A musical instrument museum is fitting out hands-on sound laboratories and needs a machine that plays a real trumpet. Visitors should see and hear how a brass player makes a note, and change it themselves, without putting their mouths to anything. The sound must begin at the mouthpiece, as it does with a player.

Children use it, people lean on it and someone will sit on it. Visitors stand close, so the floor in front stays free of legs and frames. Each gallery has a solid wall behind the place. Staff must be able to clean the machine and change worn parts where it stands. A separate computer shows air pressure and sound, and needs a signal for each.

The maker is a two-person exhibit workshop. It has no budget for moulds or dies.

The instrument is a standard three-valve B-flat trumpet: 531 mm long with its mouthpiece, bell 125 mm, mouthpiece rim 27 mm, valve stroke 16 mm, 1.1 kg.

| Need | Target or limit |
|---|---|
| Volume | 4 a year |
| Cost | €8,000 each, trumpet included |
| Size | 1,300 wide, 700 deep, 1,600 mm high at most |
| Mass | 70 kg at most |
| Visitors' controls | no higher than 950 mm |
| Person sitting on it | 800 N |
| Hand on a valve button | 100 N |
| Twist on a control | visitors' 1.5 N m, staff's 1 N m |
| Tug on the mains lead | 100 N |
| Playing pressure | 2 to 6 kPa |
| Fault pressure in any air space | 9 kPa |
| Supply | 230 V 50 Hz, 330 W at most |
| Left running | silent within 3 minutes |

The designer's answer:

## What makes the note, and who plays it

| Choice | Options | Decision |
|---|---|---|
| Sound source | loudspeaker on the mouthpiece; plastic reed; two water-filled rubber lips | Lips. The others sound the tube but show nothing of how a player does it. |
| Valves | three solenoids; the visitor's fingers | Fingers. Long-stroke solenoids at about 10 W each would lift an estimated 315 W to 345 W, over the limit, and take the playing away from the visitor. |
| Air | diaphragm pump; side-channel blower | Blower. A diaphragm pump's pulses would be heard in the note. |
| Setting the mouthpiece on the lips | move the air box; move the trumpet | Move the trumpet. The box keeps its seal and its hose. |

The visitor opens an air dial and presses the pistons. Staff set the lips and the mouthpiece.

## Staying upright with someone on the front edge

The bench overhangs its shallow cabinet by 340 mm. If that cabinet ran down to the floor and nothing held it to the wall, a sitter would tip it with 800 N × 0.34 m = 272 N m. Even if all 70 kg allowed stood at the very back, 0.258 m behind the cabinet's front, it would resist with only 177 N m. Front legs would cure that, but they take the visitors' floor. So the bench hangs on a back panel that stands on the floor and is anchored to the wall.

About the panel the load makes 800 × 0.58 = 464 N m. Between the four lower anchors, 560 mm up, and the foot of the cabinet's cheeks, 320 mm up, this is 464 / 0.24 = 1,930 N, or 480 N each if shared. A sitter at one end, over a cheek, loads two of them with about 970 N each, and the machine's own weight adds an estimated 80 N. An 8 × 80 screw in a 10 mm plug should work at about 1,200 N. Two more anchors at 1,300 mm hold the panel while it is fitted.

The bench top is 640 mm high, which puts the valve buttons at 840 mm.

## A mouth one can look into

The mouth is a clear box, 138 × 312 mm and 252 mm high, with 10 mm acrylic walls. A mould at some €15,000 would put €3,750 on each of the first four, so the box is routed from sheet and solvent-welded. Its right wall, which carries the lips, is screwed on over a sponge gasket.

At 9 kPa that wall takes 0.292 × 0.242 × 9,000 = 636 N. Squeezing the gasket adds 7,830 mm² × 0.05 MPa = 392 N. Eight screws share this at about 130 N each. Bending stress is about 0.38 × 0.009 × 242² / 10² = 2 MPa; tripled at a hole it is 6 MPa, which acrylic carries for years. A 5 mm wall would see four times as much, and could not take the 5 mm inserts in its edges.

## Lips that hold their shape

Each lip is a latex tube, 16 mm bore and 0.3 mm wall, stretched over 17 mm acetal mounts and bound with twine. Its water is pumped to about 9.5 kPa, half as much again as the air, so that the air does not flatten it. A screw syringe with a gauge sets this through a self-sealing valve. Copper attacks latex, so mounts, clamps and guides are acetal or acrylic, and the brass mouthpiece is silver-plated. Two slotted guides press the lips from above and below, with 2 mm of travel inward and 3 mm outward. Staff's 1 N m on a guide's nut pulls its M4 stud with about 1 / (0.2 × 0.004) = 1,250 N, or 142 MPa. Nylon would give at about half of that, so the studs are A2-70 stainless steel, which yields at 450 MPa and spares the latex too.

## Steady air, and a blower that is never shut in

The 200 W blower could overheat against a dial that is barely open. A 9 mm bypass therefore stays open: 63.6 mm² × 0.6 × √(2 × 6,400 / 1.15) passes 4 L/s at 6.4 kPa. A relief valve opens at 9 kPa if the bypass is blocked. The rest goes by 12.7 mm hose through the dial valve into the box, where a baffle spreads it.

The blower stands on four rubber mounts of 38 N/mm. With 6.5 kg on them it bounces at √(152,000 / 6.5) / 2π = 24 Hz, half the motor's 47 Hz. A 120 mm fan moves at most 135 m³/h, which 315 W would warm by 315 / (0.0375 × 1,200) = 7 K. The grille cuts that flow, so the blower's temperature is to be measured with the door shut.

## Holding and feeding the trumpet

Two acrylic stands hold the trumpet in rubber-lined saddles, one under the mouthpiece's receiver and one under the bell. All three valves lie within 6 mm of the line between the saddles, so 100 N on a button rolls the trumpet with 0.6 N m at most. The stand feet are faced from 15 to 12 mm, because their thickness sets the mouthpiece's height.

The stands also stop the first and third valve slides. The other two slides could be pulled out by a visitor, so each has a keeper. A 14 mm aluminium post on the carrier stops the second valve slide after 4 mm, with 7 mm still in its tubes. A tongue on the bell's saddle cap stops the tuning slide after 10 mm, which leaves room for the 4 mm that tune it.

The stands ride on a 560 × 192 × 6 mm aluminium carrier, which slides on two acetal strips. It moves 2 mm toward the lips and 12 mm away.

| Motion | Needs | Has |
|---|---|---|
| Feed screw, M6 × 1 | 5 to 30 N on the lips (estimate) | 1 mm a turn; about 800 N at 1 N m, taken by stops |
| Air dial | under 0.5 N m (estimate) | stop pin sees 1,500 / 9.5 = 158 N at 1.5 N m |
| Pistons | a child's finger | new springs, 0.09 N/mm: 1.5 to 3 N |
| Blower | 200 W | 0.68 N m at 2,800 rpm |

Four knobs clamp the carrier once it is set.

## Materials for four a year

A bought trumpet, stock sheet and bar, and no special tools serve the €8,000.

| Pieces | Material | Process |
|---|---|---|
| Panel, bench top, cabinet | maple-faced plywood | routed |
| Front apron | maple | sawn, routed |
| Tray plate; rims | aluminium 6061 | laser-cut and drilled; sawn bar |
| Carrier, dial plate, valve body | aluminium 6061 | milled |
| Feed posts, slide keeper | aluminium 6061 | turned |
| Box, stands, lip guides | acrylic | routed |
| Lip mounts, bleed cap; clamps | acetal | turned; routed |
| Knobs, sleeves, feed screw, valve plug | brass | turned |
| Switch box, lead bracket | aluminium 5052 | laser-cut, folded |
| Gaskets; saddle pads | sponge; EPDM rubber | laser-cut |
| Valve springs | stainless wire | coiled |

Trumpet, mouthpiece, latex tube, blower, fan, manometer, microphone and electrics are bought.

## Leads, signals and falling silent

A switch worked by the dial's plug starts the blower through a timer and relay. Left open, the dial is overruled after about two minutes. Apart from the mains lead and the blower with its cord, the mains parts sit in an earthed box with a fused, switched inlet. Dial, microphone, fan and pressure tube plug into its cover, so it stays shut in service. Pressure and sound leave by one socket to the computer.

The mains lead runs under the bench to a gland on the back panel, then down the panel and along the wall. Led out at the front, it would cross the floor, where people could trip over it or be caught in it. At the panel it can be pulled down, outward or up. The worst pull acts 30 mm from the fold of the gland's bracket: 100 × 30 = 3,000 N mm. A bracket 44 mm wide would see 181 MPa, over the 160 MPa at which its sheet may yield, so it is 60 mm wide and has four screws.

## Building it and getting back in

1. Glue up the bench, screw it to the panel and anchor it bare. Then screw the lead's bracket to the panel.
2. Build the tray with box, lips and carrier; bolt it down from below.
3. Fit the air valve, then lift in the cabinet floor with blower and switch box.
4. Connect hoses and leads, and close the door.
5. Change the valve springs, lay in the trumpet, close the saddles, pump up the lips and feed the mouthpiece against them.

To change a lip, staff lift out the trumpet and undo four thumb nuts. Holes in the bench top reach the box's foot screws, so lip wall or box comes off with the tray in place; the cabinet door must come off first. With the lip wall off, the box is open over 292 × 242 mm and can be wiped out where it stands.

## Check against the brief

| Target | Verdict |
|---|---|
| Size | met: 1,130 × 598 × 1,380 mm |
| Mass | about 55 kg estimated; to be weighed |
| Control height | met: 840 mm |
| 800 N sitter | anchors estimated at 1,050 of 1,200 N; each wall and the bench's joints to be tested |
| 100 N on a button | stands loaded almost without roll; the trumpet's own tubes to be tested |
| 1.5 N m, visitors' dial | 158 / (3 × 1.95) = 27 MPa where the pin meets the plate; the dial's seat on the plug to be tested |
| 1 N m, staff's feed | at most about 100 MPa in the screw's 4.6 mm groove, thrust and twist together; posts and stops to be tested. At the lip guides, 142 MPa of pull in the steel studs; their acetal nuts and acrylic threads to be tested at 1 N m, as are the lip clamps' brass studs, which see the same pull |
| 100 N lead tug | bracket on the back panel at 3,000 / 22.5 = 133 of 160 MPa at most; the gland's grip to be tested |
| 2 to 6 kPa | 6.4 kPa at the blower; to be tested at the lips |
| 9 kPa fault | walls and screws hold by calculation; lips and seals to be tested. The relief valve only begins to open at 9 kPa and the blower can reach 9.5, so the valve must be set low enough to pass the full flow below 9 |
| 330 W | 200 / 0.65 + 5 = about 315 W; to be measured |
| Silent in 3 minutes | blower's timer set to about two minutes; to be tested. The fan isn't shown to stop, so the board must switch it off in that time too |
| Four a year, €8,000 | not costed; stock materials and the bought trumpet serve it, but parts and workshop hours must be added up before release |

Trade-offs: the anchors need a solid wall. How hard a pull the keepers of the second valve slide and the tuning slide stand is to be tested.  The life of the lips is unknown and stays open: a pair must be played until it fails, to set how often staff change them.

design.py (build123d, millimetres) builds the pieces and their assembly, and ends with product, the parts list, where each made piece names the folder of its shop programs. Its other words: bodies: what moves as one, the first standing still; joins: how the copies of a body hold; joints: a tree, each at 0 in the pose drawn; after: joints that move first; holds_by: the pair that keeps a setting, or hand, or load; stops: copies that meet at the end of a range; couples: gears, screws, belts and cables; followers: pushed along until they touch; springs: their two ends; cables: drawn only; order: each copy with the way it comes from, and how far; show: about six seconds of the product at work; stands: false if it is held, hung or bolted down; mounted: what a wall, door or bench holds; comes_out: pulls right out; bends: pressed aside as the other moves; in_place: wound, tied or threaded where it sits; carries: the load of its use; yearly: how many are made in a year; spec: the ratings, loads, sizes and flows of such a product; drives: what moves each axis. Part 1 of 4:

FILE: design.py
"""Museum trumpet player: a blower, a clear mouth box and two latex lips sound a B-flat trumpet on a bench."""

import math

from build123d import *


# x = 0 is the tray's left end, y = 0 the mouthpiece's axis. Outlines of round pieces are (radius, z) or (radius, z, arc), an arc over 0 running clockwise.
PITCH = {2: 0.4, 3: 0.5, 4: 0.7, 5: 0.8, 6: 1}
CLEAR = {3: 3.4, 4: 4.5, 5: 5.5, 6: 6.6, 8: 9}
SUNK_HEAD, WOOD_HEAD = 2.24, 2  # countersunk heads, times the thread: ISO 10642, wood screws
WOOD_PILOT, PILOT, M3_THREAD = {3: 2, 4: 2.8, 5: 3.5}, 14, 8
G_1, G_3_8, G_1_4 = (33.249, 2.309), (16.662, 1.337), (13.157, 1.337)  # ISO 228 pipe threads: major diameter, pitch
G_ANGLE, G_HEIGHT = 55, 0.6403  # their Whitworth form: angle between the flanks, and height in pitches
PLAY = 0.1  # of slip fits, and of soldered and glued laps
EDGE_BREAK = 0.4  # on milled edges that a hand meets

# Bench
BENCH = 640
BENCH_X, BENCH_L, BENCH_FRONT, BENCH_BACK, TOP_T = 450, 1130, -380, 200, 25
APRON_T, APRON_H, APRON_CHAMFER, REBATE = 20, 55, 1, 10
PLY, PANEL_H = 18, 1380  # the panel stands on the floor against the wall
CHEEK_X, HOUSING, CABINET_H, CABINET_D = 411, 8, 320, 228  # blower cabinet under the bench
DOOR_T, DOOR_H = 12, 294
ANCHOR_D, ANCHOR_L, ANCHOR_IN, ANCHOR_OUT, ANCHOR_LOW, ANCHOR_TOP = 8, 80, 330, 490, 560, 1300  # into 10 mm plugs in a solid wall
ANCHORS = [(s * x, z) for s in (-1, 1) for x, z in ((ANCHOR_IN, ANCHOR_LOW), (ANCHOR_OUT, ANCHOR_LOW), (ANCHOR_OUT, ANCHOR_TOP))]  # one on either side of each cheek; the top pair goes in first, from standing
SIGN_L, SIGN_H, SIGN_T, SIGN_Z, SIGN_EDGE = 516, 240, 3, 1112, 40  # clear cover of the caption
CABINET_FRONT = BENCH_BACK - CABINET_D
CABINET_FLOOR = BENCH - CABINET_H + PLY
CABINET_Y = BENCH_BACK - CABINET_D / 2
TOP_SCREWS, CHEEK_SCREWS, FLOOR_SCREWS, EDGE_PILOT = (-540, -270, 0, 270, 540), (50, 150, 250), (-70, 70), 40
VENT_L, VENT_W, VENT_PITCH, VENT_X = 120, 10, 24, (-118, 75)
FAN, FAN_T, FAN_FLANGE, FAN_PITCH, FAN_BORE, FAN_HUB, FAN_Z = 120, 25, 4, 105, 116, 42, 185  # in the left cheek
GRILLE_L, GRILLE_W, GRILLE_PITCH = 100, 8, 14
LINING_L, LINING_H, LINING_T, LINING_X, LINING_Z = 300, 200, 10, 445, BENCH - 160  # flame-proof melamine foam, clear of the blower's casing

# Tray
TRAY_L, TRAY_W, TRAY_T = 900, 320, 6
RIM_H, RIM_T, END_T = 20, 3, 6
TRAY_TOP = BENCH + TRAY_T
RIM_SCREW_END, RIM_SCREW_PITCH, CORNER_SCREWS = 14, 150, (4, 15)
RIM_SCREWS = [RIM_SCREW_END] + [TRAY_L - RIM_SCREW_END - k * RIM_SCREW_PITCH for k in range(5, -1, -1)]
TRAY_BOLTS = [(x, y) for x in (235, 665) for y in (-64, 64)]  # under the carrier
INLET, TAPPING, MICROPHONE = (109, 11), (77, 78), (828, 0)
MIC_D, MIC_H, MIC_PORT = 6, 2.7, 3
INLET_HOLE, TAPPING_HOLE, MIC_HOLE, ACCESS_HOLE = 40, 36, 18, 12  # in the bench: the microphone's passes its plug, and the last lies under each foot screw of the box

# Mouth box
WALL, BOX_X, BOX_W, BOX_H, LIP_FACE = 10, 7, 312, 252, 145
GASKET_T, SQUEEZE = 2, 0.6  # closed-cell sponge, which seals at 0.05 MPa: with the air's thrust, under 150 N on a screw
BOX_Z = TRAY_TOP + GASKET_T - SQUEEZE
BOX_L = LIP_FACE - WALL - (GASKET_T - SQUEEZE) - BOX_X
WALL_Y = (BOX_W - WALL) / 2
SIDE_SCREWS, LID_SCREWS, SIDE_FEET, END_FEET = (35, 130, 225), (-50, 50), (55, 108), (-100, 0, 100)
LIP_WALL_SCREWS = [(s * WALL_Y, z) for s in (-1, 1) for z in SIDE_SCREWS] + [(y, BOX_H - WALL / 2) for y in LID_SCREWS]
BOX_FEET = [(BOX_X + x, s * WALL_Y) for s in (-1, 1) for x in SIDE_FEET] + [(x, y) for x in (BOX_X + WALL / 2, LIP_FACE - WALL / 2) for y in END_FEET]
EDGE_THREAD, INSERT_D, INSERT_L, INSERT_HOLE, M4_WASHER = 12, 5, 8, 10, 0.8
TOP_SCREW_X = 63  # nylon screws draw the end wall and the lid onto their cemented seams
BAFFLE_L, BAFFLE_W, BAFFLE_H, DUCT_W, DUCT_H = 46, 78, 8, 30, 6.5
LABEL_L, LABEL_W, LABEL_T, LABEL_AT = 36, 26, 1, (444, 8)

# Lips
AXIS = BENCH + 160
AIR_HOLE = 12
LIP_BORE, LIP_WALL, LIP_FREE = 16, 0.3, 70
LIP_OUT, LIP_Z = 10, 9.5  # the mounts' axes from the wall and from the lip line
BULGE_R, BULGE_AT, BULGE_L, LIP_PRESSED, SLIT_L, SLIT_H = 12, 7.5, 30, 13, 11, 1.2  # at 9.5 kPa of water, half as much again as the air's pressure
CLAMP_L, CLAMP_W, CLAMP_GAP, CLAMP_STUD, CLAMP_OUT = 56, 10, 1, 22, 16
CLAMP_Y = (LIP_FREE + CLAMP_W) / 2
MOUNT_D, MOUNT_L, MOUNT_BORE, MOUNT_FUNNEL, BARB_ROOT = LIP_BORE + 1, 14, 3, 14, 16  # held upright, the funnel leads all air to the bore
TIE_ROOT, TIE_FROM, TIE_TO, TIE_FLANK, TWINE, TIE_TURNS = LIP_BORE + 0.2, 10.3, 13.5, 0.3, 0.8, 3  # twine binds the latex into a groove all round
BARB_D, BARB_NECK, BARB_TIP, BARB_L, BARB_CONE = 5.8, 5.2, 4.4, 9, 4
MOUNT = [(MOUNT_D / 2 - 1, 0), (MOUNT_D / 2, 1, -1), (MOUNT_D / 2, MOUNT_L), (9, MOUNT_L), (9, BARB_ROOT), (BARB_D / 2, BARB_ROOT), (BARB_D / 2, BARB_ROOT + BARB_L - BARB_CONE + 0.5), (BARB_TIP / 2, BARB_ROOT + BARB_L)]
BARB_Y = LIP_FREE / 2 + BARB_ROOT
NUT_D, NUT_H = 10, 8
LIP_NUT = [(NUT_D / 2 - 0.5, 0), (NUT_D / 2, 0.5), (NUT_D / 2, NUT_H - 0.5), (NUT_D / 2 - 0.5, NUT_H)]
BLEED_CAP = [(5.25, 0), (5.25, 8.2), (6.5, 12, -6.5), (0.5, 18.5, -6.5)]
WATER_HOSE, WATER_BORE, HOSE_DROOP, DROOP_R, DROOP_L, LINK_R = 8, 5, 20, 14, 7, 15
FILLER_SPIGOT, FILLER_L, LUER = 7, 20, 4.3  # the filler valve seals itself as the syringe comes off; ISO 80369-7 luer socket
FILLER_VALVE = [(BARB_TIP / 2, 0), (BARB_D / 2, BARB_CONE - 0.5), (BARB_D / 2, FILLER_SPIGOT), (WATER_HOSE / 2, FILLER_SPIGOT), (WATER_HOSE / 2, FILLER_L - 6), (3.3, FILLER_L - 5), (3.3, FILLER_L)]
SYRINGE_D, SYRINGE_L, SYRINGE_AT, SYRINGE_DROP, SYRINGE_CLIPS = 22, 100, (905, 180), 18, (50, 88)  # staff set and read the lips' pressure with it; kept under the bench
GUIDE_W, GUIDE_H, GUIDE_T, GUIDE_BOW, GUIDE_SLOTS, GUIDE_STUD, GUIDE_IN, GUIDE_OUT = 50, 24, 10, 0.8, (-12, 12), 16, 2, 3
GUIDE_Z = BULGE_AT + BULGE_R + 0.3
LIP_STUD_L, GUIDE_STUD_L = WALL + LIP_OUT + CLAMP_OUT + NUT_H, WALL + GUIDE_T + NUT_H

# Carrier and feed
CARRIER_X, CARRIER_L, CARRIER_W, CARRIER_T, CARRIER_R = 478, 560, 192, 6, 1
STRIP_W, STRIP_T, STRIP_END = 16, 6, 25
CARRIER_Z = TRAY_TOP + STRIP_T
CARRIER_TOP = CARRIER_Z + CARRIER_T
KNOB_X, KNOB_Y = (278, 708), 80
KNOBS = [(x, s * KNOB_Y) for x in KNOB_X for s in (-1, 1)]
FEED_IN, FEED_OUT, WASHER_T = 2, 12, 1.6
GUIDE_D, GUIDE_L, REAR_SLOT = 10, STRIP_T + CARRIER_T - 0.5, 10.8  # the front slots guide, the rear ones only hold down
GUIDE_SLEEVE = [(GUIDE_D / 2, 0), (GUIDE_D / 2, GUIDE_L - 0.5), (GUIDE_D / 2 - 0.5, GUIDE_L)]
KNOB_R, KNOB_NECK, KNOB_THREAD = 10, 6, 12
KNOB = [(KNOB_NECK - 0.3, 0), (KNOB_NECK, 0.3), (KNOB_NECK, 3), (KNOB_R, 11, -KNOB_R), (0, 11 + KNOB_R, -KNOB_R)]
FEED_Z, FEED_POST_X, FEED_NUT_X = BENCH + 32, 786, 747
POST_D, POST_FLATS, POST_OVER, FLAT_H = 14, 10, 7, 13
JOURNAL, JOURNAL_BORE, END_FLOAT, FEED_THREAD, FEED_SEAT, FEED_PIN = 5.9, 6.1, 0.3, 41, 12, 3
NUT_SEAT = 0.5  # the strips are faced and the nut's seat is milled, so the nut's height does not hang on the stock
FEED_SCREW = [(2.3, -4 - FEED_THREAD), (3, -3.3 - FEED_THREAD), (3, -4), (5, -4), (5, 0), (JOURNAL / 2, 0), (JOURNAL / 2, POST_FLATS + FEED_SEAT - 0.5), (JOURNAL / 2 - 0.5, POST_FLATS + FEED_SEAT)]
FEED_KNOB = [(5.7, 0), (6, 0.3), (6, 6), (10.5, 14.7, -10.5), (0, 25.2, -10.5)]

# Trumpet, bought complete: tubes
BORE, TUBE, SLEEVE, FERRULE, KNUCKLE_BORE = 11.5, 12.5, 14, 15, 11.6
LAP, BRASS, SLIDE_BORE = 3, (TUBE - BORE) / 2, TUBE + 0.03  # the slides are lapped in and greased
RIM_X = LIP_FACE + LIP_PRESSED
VALVE_X, VALVE_PITCH, VALVE_Y = 387, 25, 20
VALVES = [VALVE_X + k * VALVE_PITCH for k in (-1, 0, 1)]
CROOK_R, TUNING_R = 9.5, 33
PORT_Z = AXIS - 2 * TUNING_R
REACH = (58, 28, 124)  # valve axis to the centre of each slide's crook: the loops add 180, 88 and 280
LEG_START = 11
ELBOW_END = CROOK_R + LAP
TUNING_X, PIPE_END, SLEEVE_LAP, SLEEVE_L = 554, 490, 8, 64
BOW_X, BELL_X, BELL_Y, BELL_Z = 263, 272, 42, AXIS + 4
BOW_LEG, BOW_R = VALVES[0] - LEG_START - BOW_X, math.hypot(BELL_Y - VALVE_Y, BELL_Z - PORT_Z) / 2
BOW_LEAN = math.degrees(math.atan2(BELL_Y - VALVE_Y, BELL_Z - PORT_Z))
RIM_WIRE = 3
BELL = {0: 6.5, 18: 6.6, 90: 7.1, 140: 8.1, 228: 10, 290: 12.6, 337: 16.6, 370: 22, 395: 30.5, 409: 42, 417: 61}  # inside radius along the bell
REAR_BRACE_X, FRONT_BRACE_X, LOWER_BRACE_X = BELL_X + 18, BELL_X + 228, 510
BRACE_D, BRACE_FOOT, BRACE_SOLE = 5, (18, 8), 0.8  # oval feet spread the load over the solder
BRACE_SPAN, BRACE_RISE = math.hypot(BELL_Y, BELL_Z - AXIS), math.degrees(math.atan2(BELL_Z - AXIS, BELL_Y))
WIRE, HOOK_X, HOOK_FOOT, HOOK_R, HOOK_BEND = 4, 418, 12, 9, 180  # finger hook
RING_X, RING_W, RING_D, RING_BORE = 452, 5, 23, 19  # finger ring of the third slide
RING = [(RING_D / 2 - 0.6, 0), (RING_D / 2, 0.6, -0.6), (RING_D / 2, RING_W - 0.6), (RING_D / 2 - 0.6, RING_W, -0.6)]

# Trumpet: mouthpiece and receiver; the shank is the standard 1:20 taper from 9.7
MOUTHPIECE_L, SHANK_TIP, SHANK_IN, THROAT, TAPER = 87, 9.7, 25, 3.7, 20
MOUTHPIECE = [(11.5, 0), (13.5, 2, -2), (13.5, 5.5), (12, 7), (12, 10), (6.5, 24, -22), (6.5, 45), (SHANK_TIP / 2 + 40 / TAPER / 2, 47), (SHANK_TIP / 2, MOUTHPIECE_L)]
CUP = [(10, 0), (8.5, 1.5, 1.5), (3.2, 10, -10), (THROAT / 2, 13, 5)]
BACKBORE = [(THROAT / 2, 17), (4.35, MOUTHPIECE_L, -1200)]
RECEIVER_X, RECEIVER_L, RECEIVER_D, SOCKET = RIM_X + MOUTHPIECE_L - SHANK_IN, 55, 14.5, SHANK_IN + 3
RECEIVER = [(7.5, 0), (8, 0.5), (8, 3), (RECEIVER_D / 2, 4), (RECEIVER_D / 2, SOCKET), (6, RECEIVER_L)]
RECEIVER_TAPER = [(SHANK_TIP / 2 - 0.01 + (SHANK_IN - z) / TAPER / 2, z) for z in (0, SOCKET)]
LEADPIPE_X, VENTURI = RECEIVER_X + SOCKET, 8.4  # the leadpipe widens from its venturi to the bore over its whole length
LEAD_TAPER = PIPE_END - SLEEVE_LAP - LEADPIPE_X

# Trumpet: valves; heights from the lower ports
STROKE, CASING_BORE, PISTON_D, CASING_D, BALUSTER, BEAD = 16, 18, 17.97, 21, 22, 23.5
CAP_THREAD, STEM_THREAD, FINE = 22, 11, 0.75
CAP_LOW, CAP_HIGH, SPIGOT, STEP_Z, LEDGE = -30.5, 75.5, 5, 46, 48
CASING = [(10.4, CAP_LOW - SPIGOT), (CAP_THREAD / 2, CAP_LOW - SPIGOT + 0.6), (CAP_THREAD / 2, CAP_LOW), (BEAD / 2, CAP_LOW), (BEAD / 2, CAP_LOW + 1.2), (CASING_D / 2, CAP_LOW + 3.5),
          (CASING_D / 2, STEP_Z - 1), (BALUSTER / 2, STEP_Z), (BALUSTER / 2, CAP_HIGH - 1.4), (BEAD / 2, CAP_HIGH - 0.7), (BEAD / 2, CAP_HIGH), (CAP_THREAD / 2, CAP_HIGH),
          (CAP_THREAD / 2, CAP_HIGH + SPIGOT - 0.6), (10.4, CAP_HIGH + SPIGOT)]
SPACER_Z = (-20, 38)
CAP_D, CAP_H, CAP_ROOM, CAP_TAP, CAP_HOLE = 24, 9, 7.5, 6.3, 5.3
CAP = [(CAP_D / 2 - 0.3, 0), (CAP_D / 2, 0.3), (CAP_D / 2, CAP_H - 2), (CAP_D / 2 - 2, CAP_H, -2)]
FELT_D, FELT_T, STEM_D, FLANGE_T = 13, 1.5, 5, 2
PISTON_LOW, PISTON_HIGH, BARREL_D, BARREL_BORE, BARREL_DEPTH, SPRING_SEAT = -10, 45, 13, 9, 33, 4
BARREL_TOP = CAP_HIGH + CAP_ROOM - FELT_T - FLANGE_T
PISTON = [(8.5, PISTON_LOW), (PISTON_D / 2, PISTON_LOW + 1), (PISTON_D / 2, PISTON_HIGH - 0.5), (8.5, PISTON_HIGH), (BARREL_D / 2, PISTON_HIGH), (BARREL_D / 2, BARREL_TOP - 0.3), (BARREL_D / 2 - 0.3, BARREL_TOP)]
PISTON_HOLLOW = [(PISTON_D / 2 - BRASS, PISTON_LOW + 1), (PISTON_D / 2 - BRASS, PISTON_HIGH - 1)]
LINER, LINER_R, VENT = BORE + 0.6, 6.5, 3
TABS, TAB_REACH, TAB_T, BOSS_H = {90: 5.6, 270: 3.5}, 9.6, 2.5, 2.5  # bearing and width: a piston goes in only one way round
BUTTON_Z = CAP_HIGH + CAP_H + FELT_T + STROKE
STEM_L = BUTTON_Z - BARREL_TOP
STEM = [(STEM_THREAD / 2 - 0.6, -SPIGOT), (STEM_THREAD / 2, 0.6 - SPIGOT), (STEM_THREAD / 2, 0), (BARREL_D / 2, 0), (BARREL_D / 2, FLANGE_T), (STEM_D / 2, FLANGE_T), (STEM_D / 2, STEM_L - 0.3), (STEM_D / 2 - 0.3, STEM_L)]
BUTTON_D, BUTTON_H, PEARL_D, PEARL_T, BUTTON_THREAD = 16, 4, 12, 1, 5
BUTTON = [(1.1, -BUTTON_THREAD), (1.5, 0.4 - BUTTON_THREAD), (1.5, 0), (BUTTON_D / 2 - 1.5, 0), (BUTTON_D / 2, 1.5, -1.5), (BUTTON_D / 2, BUTTON_H - 1), (BUTTON_D / 2 - 1, BUTTON_H, -1)]
SPRING_D, SPRING_WIRE, SPRING_COILS, SPRING_FREE = 8.4, 0.5, 12, 50  # 0.09 N/mm: with the piston's 47 g, 1.5 to 3 N at the button
SPRING_L = BARREL_TOP - SPIGOT + SPRING_SEAT - LEDGE - TAB_T

# Trumpet: water key; x along the tuning crook from the drain, z outward from its skin
DRAIN_ANGLE, DRAIN_D, NIPPLE_H, NIPPLE_BORE, CORK_D, CORK_T = -50, 4, 3.5, 2.5, 6, 2
NIPPLE = [((DRAIN_D - PLAY) / 2, -0.8), ((DRAIN_D - PLAY) / 2, 0), (2.75, 0), (2.75, NIPPLE_H - 0.4), (2.35, NIPPLE_H)]
KEY_Z, KEY_T, KEY_W, KEY_PAD, KEY_L, KEY_PIVOT, KEY_SPRING_X, KEY_SWING = 5, 4, 6, 8, 24, 11, 19.5, 15
KEY_SLOT, KEY_PIN, KEY_POCKET, SADDLE_T, SHELF, TANG_TOP = 10, 2, 1.5, 2, -1, 3.9
KEY_SPRING_D, KEY_SPRING_WIRE, KEY_SPRING_COILS = 4.5, 0.5, 6  # 10 long when free
KEY_SPRING_L = KEY_Z + KEY_POCKET - SHELF

# Stands
STAND_T, FOOT_L, FOOT_W, FOOT_SCREWS = 12, 86, 108, ((30, -36), (30, 36), (72, -36), (72, 36))  # screwed from below
LEFT_STAND, RIGHT_STAND = 232, 615
STAND_Z = CARRIER_TOP + STAND_T  # the feet are faced from below, as their thickness sets the mouthpiece's height
GUSSET_L, GUSSET_H, GUSSET_TIP = 60, 106, 3
PAD_T, PAD_ARC = 3, 160
PIPE_SADDLE, PIPE_TOP, PIPE_SCREWS, PIPE_CAP_H = 9.8, 42, 15.5, 17
BELL_SADDLE, BELL_FLARE, BELL_TOP, BELL_SCREWS, BELL_CAP_H = 19.1, 1.4, 60, 25, 30  # the saddle widens with the bell
BOW_NOTCH, SLIDE_NOTCH_Z, SLIDE_NOTCH_R = 19, 40, 10  # they clear the bell bow and the drawn tuning slide
KEEPER, KEEPER_W, KEEPER_GAP, KEEPER_RISE, KEEPER_DROP = (VALVE_X, -35), 20, 3, 24, 42  # a post before the second slide, and a tongue on the bell cap before the tuning slide
STAND_SCREWS = [(LEFT_STAND + x, y) for x, y in FOOT_SCREWS] + [(RIGHT_STAND - x, BELL_Y + y) for x, y in FOOT_SCREWS]

# Air valve
DIAL_X, DIAL_Y, PLATE, PLATE_T, PLATE_R, PLATE_SCREW = 435, -234, 110, 3, 2, 46
DIAL_D, DIAL_H, DIAL_GAP, DIMPLES, DIMPLE_D, DIMPLE_RING, DIMPLE_DEPTH = 56, 5.5, 0.5, 8, 10, 20, 2
DIAL = [(DIAL_D / 2 - 0.5, 0), (DIAL_D / 2, 0.5), (DIAL_D / 2, DIAL_H - 2), (DIAL_D / 2 - 2, DIAL_H, -2)]
BODY_L, BODY_W, BODY_H, BODY_SCREWS = 60, 65, 62, [(x, y) for x in (-19, 19) for y in (-11, 11)]
PLUG_BORE, PLUG_L, VALVE_PORT, AIR_WAY, PORT_TAP = 26, 54, 42, 12, 10
SPINDLE, TANG_W, TANG_H, PLUG_THREAD, STOP_R, STOP_PIN, PIN_SEAT, DIAL_TURN = 10, 6, 3, 9, 9.5, 3, 7.5, 90
SPINDLE_H = PLATE_T + DIAL_GAP + TANG_H
TANG_RELIEF = 0.3  # the dial seats on the tang's end alone, and stands clear of the spindle's shoulder
PLUG = [(12.2, -PLUG_L), ((PLUG_BORE - PLAY) / 2, 1 - PLUG_L), ((PLUG_BORE - PLAY) / 2, -0.6), (12.4, -PLAY), (SPINDLE / 2, -PLAY), (SPINDLE / 2, SPINDLE_H)]
O_RING, O_CORD, O_GROOVE, O_WIDTH, O_RING_Z = 22, 2, 22.6, 2.8, -15  # ISO 3601 O-ring 22 x 2
VALVE_TOP = BENCH - PLATE_T
CAM_FLAT, CAM_H, WELL_D, WELL_H, STEP_Y = 10.5, 9, 34, 9.5, 15  # the switch's roller lies on the plug's flat while the dial is shut, and is lifted just before the air way opens
SWITCH_AT, SWITCH_THREAD, LEVER_SWING = (6.7, 27.3), 5, 10.5

# Dial switch: subminiature microswitch with a roller lever
SWITCH_HX = -8.6  # lever's hinge along x
SWITCH_HY = 7.6  # lever's hinge above the mounting holes
SWITCH_REACH = 16  # lever's length from its hinge
SWITCH_LIFT = 12.5  # lever's slope at rest
SWITCH_WIDE = 3.6  # lever width
SWITCH_ROLLER = 4.8  # roller diameter, 0 for a plain lever
SWITCH_RISE = 3.4  # roller's axis above the lever
SWITCH_L = 19.8  # case length
SWITCH_H = 10.2  # case height
SWITCH_T = 6.4  # case thickness
SWITCH_BELOW = 2.9  # mounting holes above the case's foot
SWITCH_PITCH = 9.5  # between the mounting holes
SWITCH_HOLE = 2.35  # mounting hole
SWITCH_PX = -2.5  # plunger from the middle, along x
SWITCH_PD = 2  # plunger diameter
SWITCH_TX = [-8, 0.8, 8]  # terminals along x
SWITCH_TERM_W = 3.2  # terminal width
SWITCH_TERM_L = 6.4  # terminal length
SWITCH_TERM_T = 0.5  # terminal thickness
SWITCH_EYE = 1.6  # hole in the terminal, 0 for none
SWITCH_SCREWS = [(SWITCH_AT[0] + s * SWITCH_PITCH / 2, SWITCH_AT[1]) for s in (-1, 1)]

# Blower, hoses and electrics
BLOWER_X, BLOWER_Y, BLOWER_H, BLOWER_L, PORT_Y, PORT_H, FOOT_T = 230, 88, 110, 170, 45, 32, 4
BUFFER, BUFFER_THREAD, BUFFER_SEAT, BUFFERS = 20, 6, 2, [(x, y) for x in (55, 150) for y in (-86, 86)]
BLOWER_Z = CABINET_FLOOR - BUFFER_SEAT + BUFFER
MANIFOLD_D, MANIFOLD_L, MANIFOLD_THREAD, RELIEF_AT, RELIEF_FLAT, RELIEF_W, MANIFOLD_BORE = 42, 50, 14, 20, 18, 28, 14
MANIFOLD = [(14.8, -MANIFOLD_THREAD), (G_1[0] / 2, 1.8 - MANIFOLD_THREAD), (G_1[0] / 2, 0), (MANIFOLD_D / 2, 0), (MANIFOLD_D / 2, MANIFOLD_L - 1), (MANIFOLD_D / 2 - 1, MANIFOLD_L)]
BYPASS_BORE, BYPASS_L, BYPASS_TAP, BYPASS_HOLE = 9, 50, 12, 38  # always open: 4 L/s cool the blower, hold it at 6.4 kPa, and leave through the cabinet's floor
HOSE_BORE, HOSE_D, HOSE_R, TAIL_D, TAIL_HEX, TAIL_L, CLIP_AT, HOSE_NOTCH = 12.7, 19, 40, 13.2, 7, 28, 26, 26
RISER_X, HOSE_Z, LOW_HOSE_Z = 570, VALVE_TOP - VALVE_PORT, BENCH - 80
CASE_X, CASE_L, CASE_D, CASE_H, SHEET, COVER_L, BEND_R = 722, 230, 150, 80, 1.5, 190, 1.5
CASE_Y = CABINET_FRONT + 1 + CASE_D / 2
CASE_SCREWS = [(s * 106, y) for s in (-1, 1) for y in (-50, 50)]
CASE_WINDOW, DOOR_WINDOW = (176, 110), (180, 70)
INLET_AT, INLET_CUT, INLET_SCREW = (-60, 42), (27.5, 47.5), 20  # IEC 60320 C14
METER_AT, METER_CUT, METER_DEPTH, METER_SCREW = (12, 50), (68, 33), 45, 40  # IEC 61554, 72 x 36
SOCKET_AT, SOCKET_D, GLAND_AT, GLAND_D = (72, 42), 12, (-30, 50), 16
PORTS_X, PORTS_Y = 80, {"dial": -45, "microphone": -15, "fan": 15, "tube": 45}  # on the cover, so that the mains box stays shut; no plug fits another's socket
POLES = {"fan": 2, "dial": 3, "microphone": 4, "computer": 5}
SUPPLY_AT, SUPPLY_HOLES, RELAY_AT, RELAY_HOLES, EARTH_AT = (-56, 18), 39, (2, 18), 47.6, (-20, -36)
SUPPLY_THREAD = 2  # no screw may go deeper into the supply: live parts lie behind
EARTH_TAGS, TAG_T, TAG_L = {"inlet": 180, "supply": 270, "motor": 0}, 0.75, 17
BOARD_AT, BOARD_L, BOARD_W, BOARD_T, BOARD_HOLE, STANDOFF = (59, 12), 56, 84, 1.6, 4, 10
BOARD_PLUGS = {"supply": (-21, -18), "fan": (-21, -28), "relay": (-21, 2), "microphone": (0, 35), "manometer": (-10, -37), "dial": (7, -37), "computer": (23, -16)}
BOARD_HOLES = [(s * (BOARD_L / 2 - BOARD_HOLE), t * (BOARD_W / 2 - BOARD_HOLE)) for s in (-1, 1) for t in (-1, 1)]
LEAD_X, LEAD_D, BRACKET_W, BRACKET_L, BRACKET_H, BRACKET_R, BRACKET_Z, GLAND_OUT, BRACKET_SCREWS = 950, 8, 60, 32, 44, 10, 480, 16, [(s * 22, z) for s in (-1, 1) for z in (10, 34)]  # on the back panel, beside the cabinet

UP, DOWN, LEFT, RIGHT, FRONT, BACK = Rot(0, 0, 0), Rot(180, 0, 0), Rot(0, -90, 0), Rot(0, 90, 0), Rot(90, 0, 0), Rot(-90, 0, 0)  # where a piece's z points
ACROSS = Location(Plane.YZ)
ON_BASE, UNDER = (Align.CENTER, Align.CENTER, Align.MIN), (Align.CENTER, Align.CENTER, Align.MAX)


def half_section(outline):
    """The sketch of a round piece, closed along its axis."""
    with BuildSketch(Plane.XZ) as sketch:
        with BuildLine():
            points = [(0, outline[0][1]), *outline, (0, outline[-1][1]), (0, outline[0][1])]
            for start, end in zip(points, points[1:]):
                if len(end) == 3:
                    RadiusArc(start[:2], end[:2], end[2])
                elif start[:2] != end:
                    Line(start[:2], end)
        make_face()
    return sketch.sketch


def swept(path, d, bore=0):
    """Tube or wire along a path."""
    with BuildPart() as tube:
        with BuildSketch(Plane(path @ 0, z_dir=path % 0)):
            Circle(d / 2)
            if bore:
                Circle(bore / 2, mode=Mode.SUBTRACT)
        sweep(path=path)
    return tube.part


def bent(before, radius, angle, after=0):
    """A path along x that turns toward y."""
    with BuildLine() as path:
        Line((-before, 0), (0, 0))
        arc = JernArc((0, 0), (1, 0), radius, angle)
        if after:
            Line(arc @ 1, arc @ 1 + (arc % 1) * after)
    return path.wire()


def ring(d, bore, length):
    with BuildPart() as part:
        with BuildSketch():
            Circle(d / 2)
            Circle(bore / 2, mode=Mode.SUBTRACT)
        extrude(amount=length)
    return part.part


def coil(d, wire, coils, length):
    """A compression spring at its fitted length, its ends ground flat; the closed end turns are left off"""
    with BuildPart() as spring:
        with BuildLine():
            path = Helix(length / coils, length, (d - wire) / 2)
        with BuildSketch(Plane(path @ 0, z_dir=path % 0)):
            Circle(wire / 2)
        sweep(is_frenet=True)
        Box(2 * d, 2 * d, length, align=ON_BASE, mode=Mode.INTERSECT)
    return spring.part


def turned(outline, bore=0):
    with BuildPart() as part:
        revolve(half_section(outline), Axis.Z)
        if bore:
            Hole(bore / 2)
    return part.part


def drilled(d, depth):
    """A blind hole, down from each location."""
    Cylinder(d / 2, depth, align=UNDER, mode=Mode.SUBTRACT)


def tapped(d, depth, pitch=None):
    """A blind thread with its core hole two pitches deeper."""
    pitch = pitch or PITCH[d]
    drilled(d, depth)
    drilled(core(d, pitch), depth + 2 * pitch)


def core(d, pitch):
    return round((d - pitch) * 20) / 20


def sunk(d, head=SUNK_HEAD):
    CounterSinkHole(CLEAR[d] / 2, head * d / 2, counter_sink_angle=90)


def relief(d, pitch, z, way):
    """The groove between a shoulder at z and the thread that runs from it."""
    with Locations((0, 0, min(z, z + way * 2 * pitch))):
        add(ring(d + 1, d - 1.4 * pitch, 2 * pitch), mode=Mode.SUBTRACT)


# ---- Bench

PANEL_SCREWS = [(x, BENCH - TOP_T / 2) for x in TOP_SCREWS] + [(s * CHEEK_X, BENCH - CABINET_H + z) for s in (-1, 1) for z in CHEEK_SCREWS]
CHEEK_H = CABINET_H - TOP_T + HOUSING
FLOOR_L = 2 * CHEEK_X - PLY
TOP_D = BENCH_BACK - BENCH_FRONT - APRON_T + REBATE
PLATE_SCREWS = [(s * PLATE_SCREW, t * PLATE_SCREW) for s in (-1, 1) for t in (-1, 1)]
VALVE_OPENING, ROUTER_R, WINDOW_R = (BODY_L + 8, BODY_W + 27), 5, 6  # with room for the switch's lead
HOUSING_L = CABINET_D + 2 * ROUTER_R
BLOWER_BOLTS = [(BLOWER_X + x, BLOWER_Y + y) for x, y in BUFFERS]
VENTS = [(BENCH_X + x + k * VENT_PITCH, CABINET_Y) for x in VENT_X for k in (-1, 0, 1)]
GRILLE = [(k * GRILLE_PITCH, FAN_Z) for k in range(-3, 4)]
FAN_HOLES = [(s * FAN_PITCH / 2, t * FAN_PITCH / 2) for s in (-1, 1) for t in (-1, 1)]
FAN_SCREWS = [(y, FAN_Z + z) for y, z in FAN_HOLES]
LEAD_PILOTS = [(LEAD_X - BENCH_X + x, BRACKET_Z - z) for x, z in BRACKET_SCREWS]
SIGN_HOLES = [(s * (SIGN_L / 2 - SIGN_EDGE), z) for s in (-1, 1) for z in (SIGN_EDGE, SIGN_H - SIGN_EDGE)]
SIGN_SCREWS = [(x, SIGN_Z + z) for x, z in SIGN_HOLES]
BYPASS_AT = (BLOWER_X + BLOWER_L + RELIEF_AT, BLOWER_Y - PORT_Y)
DOOR_NOTCHES = [(INLET[0], LOW_HOSE_Z), (RISER_X, HOSE_Z)]


def make_back_panel():
    with BuildPart() as panel:
        with BuildSketch():
            Rectangle(BENCH_L, PANEL_H, align=(Align.CENTER, Align.MIN))
        extrude(amount=-PLY)
        with Locations(*[Pos(x, z, -PLY) * DOWN for x, z in PANEL_SCREWS]):
            sunk(5, WOOD_HEAD)
        with Locations(*ANCHORS):
            sunk(ANCHOR_D, WOOD_HEAD)
        with Locations(*SIGN_SCREWS, *LEAD_PILOTS):
            drilled(WOOD_PILOT[3], PILOT)
    return panel.part


def make_sign_cover():
    with BuildPart() as cover:
        with BuildSketch():
            Rectangle(SIGN_L, SIGN_H, align=(Align.CENTER, Align.MIN))
            with Locations(*SIGN_HOLES):
                Circle(CLEAR[3] / 2, mode=Mode.SUBTRACT)
        extrude(amount=SIGN_T)
    return cover.part


def make_bench_top():
    with BuildPart() as top:
        with BuildSketch(), Locations((BENCH_X, BENCH_BACK - TOP_D / 2)):
            Rectangle(BENCH_L, TOP_D)
        extrude(amount=-TOP_T)
        with BuildSketch(), Locations((DIAL_X, DIAL_Y)):
            RectangleRounded(PLATE + 0.4, PLATE + 0.4, PLATE_R)
        extrude(amount=-PLATE_T, mode=Mode.SUBTRACT)
        with BuildSketch():
            with Locations((DIAL_X, DIAL_Y)):
                RectangleRounded(*VALVE_OPENING, WINDOW_R)
            for place, d in ((INLET, INLET_HOLE), (TAPPING, TAPPING_HOLE), (MICROPHONE, MIC_HOLE), *[(p, CLEAR[6]) for p in TRAY_BOLTS], *[(p, ACCESS_HOLE) for p in BOX_FEET]):
                with Locations(place):
                    Circle(d / 2)
        extrude(amount=-TOP_T, mode=Mode.SUBTRACT)
        with BuildSketch(Plane.XY.offset(-TOP_T)), Locations(*[(BENCH_X + s * CHEEK_X, BENCH_BACK) for s in (-1, 1)]):
            RectangleRounded(PLY + 0.2, 2 * HOUSING_L, ROUTER_R)
        extrude(amount=HOUSING, mode=Mode.SUBTRACT)
        with Locations(*[(DIAL_X + x, DIAL_Y + y, -PLATE_T) for x, y in PLATE_SCREWS]):
            drilled(WOOD_PILOT[3], PILOT)
        with Locations(*[Pos(BENCH_X + x, BENCH_BACK, -TOP_T / 2) * BACK for x in TOP_SCREWS]):
            drilled(WOOD_PILOT[5], EDGE_PILOT)
    return top.part


def make_apron():
    with BuildPart() as apron:
        Box(BENCH_L, APRON_H, APRON_T, align=(Align.CENTER, Align.MIN, Align.MIN))
        chamfer(apron.faces().sort_by(Axis.Z)[0].edges().filter_by(Axis.X), APRON_CHAMFER)
        with Locations((0, 0, APRON_T)):
            Box(BENCH_L, TOP_T, REBATE, align=(Align.CENTER, Align.MIN, Align.MAX), mode=Mode.SUBTRACT)
    return apron.part


def make_cheek():
    with BuildPart() as cheek:
        Box(CABINET_D, CHEEK_H, PLY, align=(Align.CENTER, Align.MIN, Align.CENTER))
        with Locations(*[(y, PLY / 2, PLY / 2) for y in FLOOR_SCREWS]):
            sunk(5, WOOD_HEAD)
        with Locations(*[(y, z, PLY / 2) for y, z in FAN_SCREWS]):
            sunk(4)
        with BuildSketch(), Locations(*GRILLE):
            SlotOverall(GRILLE_L, GRILLE_W, rotation=90)
        extrude(amount=PLY, both=True, mode=Mode.SUBTRACT)
        with Locations(*[Pos(s * CABINET_D / 2, z, 0) * way for s, way in ((-1, LEFT), (1, RIGHT)) for z in CHEEK_SCREWS]):
            drilled(WOOD_PILOT[5], EDGE_PILOT)
    return cheek.part


def make_cabinet_floor():
    with BuildPart() as floor:
        with BuildSketch():
            with Locations((BENCH_X, CABINET_Y)):
                Rectangle(FLOOR_L, CABINET_D)
            with Locations((CASE_X, CASE_Y)):
                RectangleRounded(*CASE_WINDOW, WINDOW_R, mode=Mode.SUBTRACT)
            with Locations(*VENTS):
                SlotOverall(VENT_L, VENT_W, rotation=90, mode=Mode.SUBTRACT)
            with Locations(*BLOWER_BOLTS):
                Circle(CLEAR[6] / 2, mode=Mode.SUBTRACT)
            with Locations(BYPASS_AT):
                Circle(BYPASS_HOLE / 2, mode=Mode.SUBTRACT)
        extrude(amount=-PLY)
        with Locations(*BLOWER_BOLTS):
            drilled(BUFFER + 0.5, BUFFER_SEAT)
        with Locations(*[(CASE_X + x, CASE_Y + y) for x, y in CASE_SCREWS]):
            drilled(WOOD_PILOT[4], PILOT)
        with Locations(*[Pos(BENCH_X + s * FLOOR_L / 2, CABINET_Y + y, -PLY / 2) * way for s, way in ((-1, LEFT), (1, RIGHT)) for y in FLOOR_SCREWS]):
            drilled(WOOD_PILOT[5], EDGE_PILOT)
    return floor.part


def make_door():
    with BuildPart() as door:
        with BuildSketch():
            with Locations((BENCH_X, DOOR_H / 2)):
                Rectangle(2 * CHEEK_X + PLY, DOOR_H)
            with Locations((CASE_X, PLY + CASE_H / 2)):
                RectangleRounded(*DOOR_WINDOW, WINDOW_R, mode=Mode.SUBTRACT)
            for x, z in DOOR_NOTCHES:
                with Locations((x, DOOR_H)):
                    SlotCenterToCenter(2 * (BENCH - CABINET_H + DOOR_H - z), HOSE_NOTCH, rotation=90, mode=Mode.SUBTRACT)
        extrude(amount=-DOOR_T)
        with Locations(*[(BENCH_X + s * CHEEK_X, z) for s in (-1, 1) for z in CHEEK_SCREWS]):
            sunk(5, WOOD_HEAD)
    return door.part


def make_lining():
    with BuildPart() as lining:
        Box(LINING_L, LINING_H, LINING_T, align=ON_BASE)
    return lining.part


# ---- Tray


def make_tray_plate():
    with BuildPart() as tray:
        with BuildSketch(), Locations((TRAY_L / 2, 0)):
            Rectangle(TRAY_L - 2 * END_T, TRAY_W - 2 * RIM_T)
        extrude(amount=TRAY_T)
        for places, d in ((TRAY_BOLTS, 6), ([INLET], G_3_8[0]), ([TAPPING], 5), ([MICROPHONE], MIC_PORT)):
            with Locations(*places):
                Hole(d / 2)
        with Locations(Pos(MICROPHONE) * DOWN):
            drilled(MIC_D + PLAY, MIC_H)
            with Locations((0, 0, -MIC_H)):
                Cone(0, (MIC_D + PLAY) / 2, 0.3 * (MIC_D + PLAY), align=UNDER, mode=Mode.SUBTRACT)
        with Locations(*[Pos(place) * DOWN for place in BOX_FEET]):
            sunk(4)
        with Locations(Pos(FEED_POST_X, 0) * DOWN):
            sunk(5)
        with Locations(*[Pos(place) * DOWN for place in KNOBS]):
            sunk(6)
        with Locations(*[Pos(x, s * (TRAY_W / 2 - RIM_T), TRAY_T / 2) * way for s, way in ((-1, FRONT), (1, BACK)) for x in RIM_SCREWS]):
            tapped(3, M3_THREAD)
    return tray.part


RIM_HOLES = [(x, TRAY_T / 2) for x in RIM_SCREWS] + [(x, z) for x in (END_T / 2, TRAY_L - END_T / 2) for z in CORNER_SCREWS]


def make_long_rim():
    with BuildPart() as rim:
        with BuildSketch():
            Rectangle(TRAY_L, RIM_H, align=Align.MIN)
            with Locations(*RIM_HOLES):
                Circle(CLEAR[3] / 2, mode=Mode.SUBTRACT)
        extrude(amount=RIM_T)
    return rim.part


def make_end_rim():
    with BuildPart() as rim:
        Box(END_T, TRAY_W - 2 * RIM_T, RIM_H, align=ON_BASE)
        with Locations(*[Pos(0, s * (TRAY_W / 2 - RIM_T), z) * way for s, way in ((-1, FRONT), (1, BACK)) for z in CORNER_SCREWS]):
            tapped(3, M3_THREAD)
    return rim.part


# ---- Mouth box

LIP_STUDS = [(s * CLAMP_Y, t * CLAMP_STUD) for s in (-1, 1) for t in (-1, 1)]
GUIDE_STUDS = [(y, t * (GUIDE_Z + GUIDE_STUD)) for t in (1, -1) for y in GUIDE_SLOTS]
END_WALL_SCREWS = [(s * WALL_Y, z) for s in (-1, 1) for z in SIDE_SCREWS]
LID_HOLES = [(TOP_SCREW_X, s * WALL_Y) for s in (-1, 1)]


def make_side_wall():
    with BuildPart() as wall:
        with Locations((WALL, 0)):
            Box(BOX_L - WALL, BOX_H - WALL, WALL, align=(Align.MIN, Align.MIN, Align.CENTER))
        with Locations(*[Pos(BOX_L, z) * RIGHT for z in SIDE_SCREWS], *[Pos(x, 0) * FRONT for x in SIDE_FEET]):
            drilled(INSERT_D, INSERT_HOLE)
        with Locations(*[Pos(WALL, z) * LEFT for z in SIDE_SCREWS], Pos(TOP_SCREW_X, BOX_H - WALL) * BACK):
            tapped(4, EDGE_THREAD)
    return wall.part


def make_end_wall():
    with BuildPart() as wall:
        Box(BOX_W, BOX_H - WALL, WALL, align=(Align.CENTER, Align.MIN, Align.CENTER))
        with Locations(*[Pos(y, 0) * FRONT for y in END_FEET]):
            drilled(INSERT_D, INSERT_HOLE)
        with Locations(*END_WALL_SCREWS):
            Hole(CLEAR[4] / 2)
    return wall.part


def make_lid():
    with BuildPart() as lid:
        Box(BOX_L, BOX_W, WALL, align=(Align.MIN, Align.CENTER, Align.CENTER))
        with Locations(*[Pos(BOX_L, y) * RIGHT for y in LID_SCREWS]):
            drilled(INSERT_D, INSERT_HOLE)
        with Locations(*LID_HOLES):
            Hole(CLEAR[4] / 2)
    return lid.part


def make_lip_wall():
    with BuildPart() as wall:
        with BuildSketch():
            Rectangle(BOX_W, BOX_H, align=(Align.CENTER, Align.MIN))
            with Locations(*LIP_WALL_SCREWS):
                Circle(CLEAR[4] / 2, mode=Mode.SUBTRACT)
            with Locations((0, AXIS - BOX_Z)):
                Circle(AIR_HOLE / 2, mode=Mode.SUBTRACT)
                with Locations(*LIP_STUDS, *GUIDE_STUDS):
                    Circle(4 / 2, mode=Mode.SUBTRACT)
        extrude(amount=-WALL)
        with Locations(*[Pos(y, 0, -WALL / 2) * FRONT for y in END_FEET]):
            drilled(INSERT_D, INSERT_HOLE)
    return wall.part


def make_floor_gasket():
    with BuildPart() as gasket:
        with BuildSketch():
            with Locations(((BOX_X + LIP_FACE) / 2, 0)):
                Rectangle(LIP_FACE - BOX_X, BOX_W)
                Rectangle(LIP_FACE - BOX_X - 2 * WALL, BOX_W - 2 * WALL, mode=Mode.SUBTRACT)
            with Locations(*BOX_FEET):
                Circle(CLEAR[4] / 2, mode=Mode.SUBTRACT)
        extrude(amount=GASKET_T)
    return gasket.part


def make_wall_gasket():
    with BuildPart() as gasket:
        with BuildSketch():
            Rectangle(BOX_W, BOX_H, align=(Align.CENTER, Align.MIN))
            Rectangle(BOX_W - 2 * WALL, BOX_H - WALL, align=(Align.CENTER, Align.MIN), mode=Mode.SUBTRACT)
            with Locations(*LIP_WALL_SCREWS):
                Circle(CLEAR[4] / 2, mode=Mode.SUBTRACT)
        extrude(amount=GASKET_T)
    return gasket.part


def make_baffle():
    with BuildPart() as baffle:
        Box(BAFFLE_L, BAFFLE_W, BAFFLE_H, align=ON_BASE)
        Box(DUCT_W, BAFFLE_W, DUCT_H, align=ON_BASE, mode=Mode.SUBTRACT)  # spreads the air to both ends
    return baffle.part


def make_label():
    with BuildPart() as label:
        with BuildSketch():
            RectangleRounded(LABEL_L, LABEL_W, 1)
        extrude(amount=LABEL_T)
    return label.part


# ---- Lips


def lip_skin(inset):
    """The upper lip as the water swells it, flat against the wall, the other lip and the mouthpiece."""
    with BuildPart() as skin:
        held, tied = [((LIP_OUT, LIP_Z), d / 2 + LIP_WALL) for d in (MOUNT_D, TIE_ROOT)]
        on_mount = [(MOUNT_L, held), (TIE_TO, held), (TIE_TO - TIE_FLANK, tied), (TIE_FROM + TIE_FLANK, tied), (TIE_FROM, held), (0, held)]
        stations = [(LIP_FREE / 2 + y, shape) for y, shape in on_mount] + [(BULGE_L / 2, ((BULGE_AT, BULGE_AT), BULGE_R))]
        for y, (centre, r) in stations + [(-y, shape) for y, shape in reversed(stations)]:
            with BuildSketch(Plane.XZ.offset(y)), Locations(centre):
                Circle(r - inset)
        loft(ruled=True)
        split(bisect_by=Plane.XY.offset(inset))
        split(bisect_by=Plane.YZ.offset(inset))
        with BuildSketch(Plane.YZ.offset(LIP_PRESSED - inset)):
            Circle(MOUTHPIECE[1][0] + 0.3 + inset)
        extrude(amount=BULGE_R, mode=Mode.SUBTRACT)
        with BuildSketch(Plane.YZ):
            Ellipse(SLIT_L / 2 + inset, SLIT_H / 2 + inset)
        extrude(amount=2 * BULGE_R, mode=Mode.SUBTRACT)
    return skin.part


def make_lip():
    with BuildPart() as lip:
        add(lip_skin(0))
        add(lip_skin(LIP_WALL), mode=Mode.SUBTRACT)
    return lip.part


def barbed(outline, neck, bore=0):
    """neck: from and to, behind the barb."""
    with BuildPart() as spigot:
        add(turned(outline, bore))
        with Locations((0, 0, neck[0])):
            add(ring(BARB_D, BARB_NECK, neck[1] - neck[0]), mode=Mode.SUBTRACT)
    return spigot.part


MOUNT_NECK = (BARB_ROOT, BARB_ROOT + BARB_L - BARB_CONE)


def make_lip_mount():
    with BuildPart() as mount:
        add(barbed(MOUNT, MOUNT_NECK, MOUNT_BORE))
        revolve(half_section([(MOUNT_FUNNEL / 2, 0), (0, MOUNT_FUNNEL / 2)]), Axis.Z, mode=Mode.SUBTRACT)
        with Locations((0, 0, TIE_FROM)):
            add(ring(MOUNT_D + 1, TIE_ROOT, TIE_TO - TIE_FROM), mode=Mode.SUBTRACT)
    return mount.part


def make_lip_tie():
    return ring(TIE_ROOT + 2 * (LIP_WALL + TWINE), TIE_ROOT + 2 * LIP_WALL, TIE_TURNS * TWINE)


def lip_clamp(height):
    """height: from its back to the mounts' axes. The gap between the halves lets the nuts squeeze the latex."""
    with BuildPart() as clamp:
        with BuildSketch():
            Rectangle(CLAMP_L, height - CLAMP_GAP / 2, align=(Align.CENTER, Align.MIN))
            with Locations((-LIP_Z, height), (LIP_Z, height)):
                Circle(MOUNT_D / 2 + LIP_WALL - 0.05, mode=Mode.SUBTRACT)
        extrude(amount=CLAMP_W / 2, both=True)
        with Locations(*[Pos(s * CLAMP_STUD, 0) * FRONT for s in (-1, 1)]):
            Hole(CLEAR[4] / 2)
    return clamp.part


def make_lip_saddle():
    return lip_clamp(LIP_OUT)


def make_lip_clamp():
    return lip_clamp(CLAMP_OUT)


def make_lip_nut():
    return turned(LIP_NUT, 4)


def make_guide_nut():
    return turned(LIP_NUT, 4)


def make_lip_guide():
    with BuildPart() as guide:
        with BuildSketch() as outline:
            with BuildLine():
                Polyline((-GUIDE_W / 2, 0), (-GUIDE_W / 2, GUIDE_H), (GUIDE_W / 2, GUIDE_H), (GUIDE_W / 2, 0))
                ThreePointArc((GUIDE_W / 2, 0), (0, GUIDE_BOW), (-GUIDE_W / 2, 0))
            make_face()
            fillet(outline.vertices(), 3)
            with Locations(*[(y, GUIDE_STUD + (GUIDE_IN - GUIDE_OUT) / 2) for y in GUIDE_SLOTS]):
                SlotCenterToCenter(GUIDE_IN + GUIDE_OUT, 4 + 2 * PLAY, rotation=90, mode=Mode.SUBTRACT)
        extrude(amount=GUIDE_T)
    return guide.part


def make_bleed_cap():
    with BuildPart() as cap:
        revolve(half_section(BLEED_CAP), Axis.Z)
        with Locations(DOWN):
            drilled(WATER_HOSE - 0.1, BARB_L + 1)
    return cap.part


def make_filler_valve():
    with BuildPart() as valve:
        add(barbed(FILLER_VALVE, (BARB_CONE, FILLER_SPIGOT)))
        with Locations(DOWN):
            drilled(MOUNT_BORE, FILLER_L - 8)
        with Locations((0, 0, FILLER_L)):
            drilled(LUER, 5)
    return valve.part


def make_link_hose():
    # A loop wide enough not to kink
    turn = math.degrees(math.acos((LINK_R + LIP_Z) / (2 * LINK_R)))
    with BuildLine() as path:
        last = Line((-BARB_L - 1, 0), (0, 0))
        for angle in (-turn, 180 + 2 * turn, -turn):
            last = JernArc(last @ 1, last % 1, LINK_R, angle)
        Line(last @ 1, last @ 1 + (last % 1) * (BARB_L + 1))
    return swept(path.wire(), WATER_HOSE, WATER_BORE)


def make_filler_hose():
    return swept(bent(BARB_L + 1, DROOP_R, HOSE_DROOP, DROOP_L), WATER_HOSE, WATER_BORE)


# ---- Carrier and feed

SLOTS = {(x + (FEED_IN - FEED_OUT) / 2, y): GUIDE_D + PLAY if y < 0 else REAR_SLOT for x, y in KNOBS}

def make_carrier():
    with BuildPart() as carrier:
        with BuildSketch():
            with Locations((CARRIER_X, 0)):
                RectangleRounded(CARRIER_L, CARRIER_W, CARRIER_R)
            for place, width in SLOTS.items():
                with Locations(place):
                    SlotCenterToCenter(FEED_IN + FEED_OUT, width, mode=Mode.SUBTRACT)
        extrude(amount=CARRIER_T)
        chamfer(carrier.faces().filter_by(Axis.Z).edges(), EDGE_BREAK)
        with Locations(*[Pos(place) * DOWN for place in STAND_SCREWS]):
            sunk(4)
        with Locations(*[Pos(place) * DOWN for place in ((FEED_NUT_X, 0), KEEPER)]):
            sunk(5)
        with Locations((FEED_NUT_X, 0, CARRIER_T)):
            drilled(POST_D + 2 * PLAY, NUT_SEAT)
    return carrier.part


def make_slide_strip():
    with BuildPart() as strip:
        with BuildSketch():
            with Locations((sum(KNOB_X) / 2, 0)):
                RectangleRounded(KNOB_X[1] - KNOB_X[0] + 2 * STRIP_END, STRIP_W, 2)
            with Locations(*[(x, 0) for x in KNOB_X]):
                Circle((GUIDE_D + 4 * PLAY) / 2, mode=Mode.SUBTRACT)
        extrude(amount=STRIP_T)
    return strip.part


def make_guide_sleeve():
    return turned(GUIDE_SLEEVE, 6)


def make_clamp_knob():
    with BuildPart() as knob:
        revolve(half_section(KNOB), Axis.Z)
        with Locations(DOWN):
            tapped(6, KNOB_THREAD)
    return knob.part


def post_outline(height):
    return [(POST_D / 2 - 0.3, 0), (POST_D / 2, 0.3), (POST_D / 2, height + POST_OVER - 1), (POST_D / 2 - 1, height + POST_OVER)]


POST_H, NUT_POST_H, POST_THREAD, NUT_POST_THREAD = FEED_Z - TRAY_TOP, FEED_Z - CARRIER_TOP + NUT_SEAT, 12, 7.8


def make_feed_post():
    with BuildPart() as post:
        revolve(half_section(post_outline(POST_H)), Axis.Z)
        with Locations(*[(s * (POST_FLATS + POST_D) / 2, 0, POST_H + POST_OVER) for s in (-1, 1)]):
            Box(POST_D, POST_D, FLAT_H + 1, align=UNDER, mode=Mode.SUBTRACT)
        with Locations(Pos(0, 0, POST_H) * RIGHT):
            Hole(JOURNAL_BORE / 2)
        with Locations(DOWN):
            tapped(5, POST_THREAD)
    return post.part


def make_feed_nut():
    with BuildPart() as post:
        revolve(half_section(post_outline(NUT_POST_H)), Axis.Z)
        with Locations(Pos(0, 0, NUT_POST_H) * RIGHT):
            Hole(6 / 2)
        with Locations(DOWN):
            tapped(5, NUT_POST_THREAD)
    return post.part


def make_slide_keeper():
    with BuildPart() as post:
        revolve(half_section(post_outline(PORT_Z + CROOK_R - CARRIER_TOP)), Axis.Z)
        with Locations(DOWN):
            tapped(5, POST_THREAD)
    return post.part


def make_feed_screw():
    with BuildPart() as screw:
        revolve(half_section(FEED_SCREW), Axis.Z)
        relief(6, PITCH[6], FEED_SCREW[2][1], -1)
        with Locations(Pos(0, 0, POST_FLATS + END_FLOAT + FEED_PIN) * RIGHT):
            Hole(2 / 2)
    return screw.part


def make_feed_knob():
    with BuildPart() as knob:
        revolve(half_section(FEED_KNOB), Axis.Z)
        with Locations(DOWN):
            drilled(6, FEED_SEAT + 1)
        with Locations(Pos(0, 0, FEED_PIN) * RIGHT):
            Hole(2 / 2)
    return knob.part


# ---- Stands


def make_stand_foot():
    with BuildPart() as foot:
        with BuildSketch():
            Rectangle(FOOT_L, FOOT_W, align=(Align.MIN, Align.CENTER))
            with Locations(*FOOT_SCREWS):
                Circle(4 / 2, mode=Mode.SUBTRACT)
        extrude(amount=STAND_T)
    return foot.part


def saddle_seat(saddle, flare=0):
    return turned([(saddle, 0), (saddle + flare, STAND_T)])


def upright(height, top, seat, screws, notch):
    with BuildPart() as plate:
        with BuildSketch():
            Polygon((-FOOT_W / 2, 0), (FOOT_W / 2, 0), (top / 2, height), (-top / 2, height), align=None)
            add(notch, mode=Mode.SUBTRACT)
        extrude(amount=STAND_T)
        with Locations((0, height)):
            add(seat, mode=Mode.SUBTRACT)
        with Locations(*[Pos(s * screws, height, STAND_T / 2) * BACK for s in (-1, 1)]):
            tapped(4, EDGE_THREAD)
    return plate.part


def make_pipe_upright():
    with BuildSketch() as notch, Locations(((VALVE_Y + BELL_Y + BOW_NOTCH) / 2, (PORT_Z + BELL_Z) / 2 - STAND_Z)):
        RectangleRounded(2 * BOW_NOTCH, 2 * BOW_R + BOW_NOTCH, BOW_NOTCH / 2, rotation=-BOW_LEAN)
    return upright(AXIS - STAND_Z, PIPE_TOP, saddle_seat(PIPE_SADDLE), PIPE_SCREWS, notch.sketch)


def make_bell_upright():
    with BuildSketch() as notch, Locations((-BELL_TOP / 2, SLIDE_NOTCH_Z)):
        RectangleRounded(FOOT_W / 2, BELL_Z - STAND_Z, SLIDE_NOTCH_R, align=(Align.MAX, Align.MIN))
    return upright(BELL_Z - STAND_Z, BELL_TOP, saddle_seat(BELL_SADDLE, BELL_FLARE), BELL_SCREWS, notch.sketch)


def make_gusset():
    with BuildPart() as gusset:
        with BuildSketch():
            Polygon((0, 0), (GUSSET_L, 0), (GUSSET_L, GUSSET_TIP), (GUSSET_TIP, GUSSET_H), (0, GUSSET_H), align=None)
        extrude(amount=STAND_T / 2, both=True)
    return gusset.part


def saddle_cap(width, height, seat, screws):
    with BuildPart() as cap:
        with BuildSketch() as outline:
            Rectangle(width, height, align=(Align.CENTER, Align.MIN))
            fillet(outline.vertices().group_by(Axis.Y)[-1], 1.5)
        extrude(amount=STAND_T)
        add(seat, mode=Mode.SUBTRACT)
        with Locations(*[Pos(s * screws, 0, STAND_T / 2) * BACK for s in (-1, 1)]):
            Hole(CLEAR[4] / 2)
    return cap.part


def make_pipe_cap():
    return saddle_cap(PIPE_TOP, PIPE_CAP_H, saddle_seat(PIPE_SADDLE), PIPE_SCREWS)


def make_bell_cap():
    # Its tongue hangs beside the upright and keeps the tuning slide in
    side = -BELL_TOP / 2
    with BuildPart() as cap:
        add(saddle_cap(BELL_TOP, BELL_CAP_H, saddle_seat(BELL_SADDLE, BELL_FLARE), BELL_SCREWS))
        with BuildSketch() as tongue:
            Polygon((side - KEEPER_W, -KEEPER_DROP), (side - KEEPER_GAP, -KEEPER_DROP), (side - KEEPER_GAP, 0), (side + 1, 0), (side + 1, KEEPER_RISE), (side - KEEPER_W, KEEPER_RISE), align=None)
            fillet([v for v in tongue.vertices() if abs(v.Y) < 0.01 and v.X < side], KEEPER_GAP - 1)
        extrude(amount=STAND_T)
    return cap.part


def pad(saddle, flare=0):
    # A soft strip laid in a saddle
    with BuildPart() as strip:
        with BuildSketch(Plane.XZ.rotated((0, 0, 90 - PAD_ARC / 2))), Locations((saddle, 0)):
            Rectangle(PAD_T, STAND_T, rotation=-math.degrees(math.atan2(flare, STAND_T)), align=(Align.MAX, Align.MIN))
        revolve(axis=Axis.Z, revolution_arc=PAD_ARC)
    return strip.part


def make_pipe_pad():
    return pad(PIPE_SADDLE)


def make_bell_pad():
    return pad(BELL_SADDLE, BELL_FLARE)


# ---- Trumpet, bought complete: from the mouthpiece to the valves


def make_mouthpiece():
    with BuildPart() as mouthpiece:
        revolve(half_section(MOUTHPIECE), Axis.Z)
        revolve(half_section(CUP), Axis.Z, mode=Mode.SUBTRACT)
        Hole(THROAT / 2)
        revolve(half_section(BACKBORE), Axis.Z, mode=Mode.SUBTRACT)
    return mouthpiece.part


def leadpipe_r(x):
    """The leadpipe's outside radius."""
    return (VENTURI + (BORE - VENTURI) * (x - LEADPIPE_X) / LEAD_TAPER) / 2 + BRASS
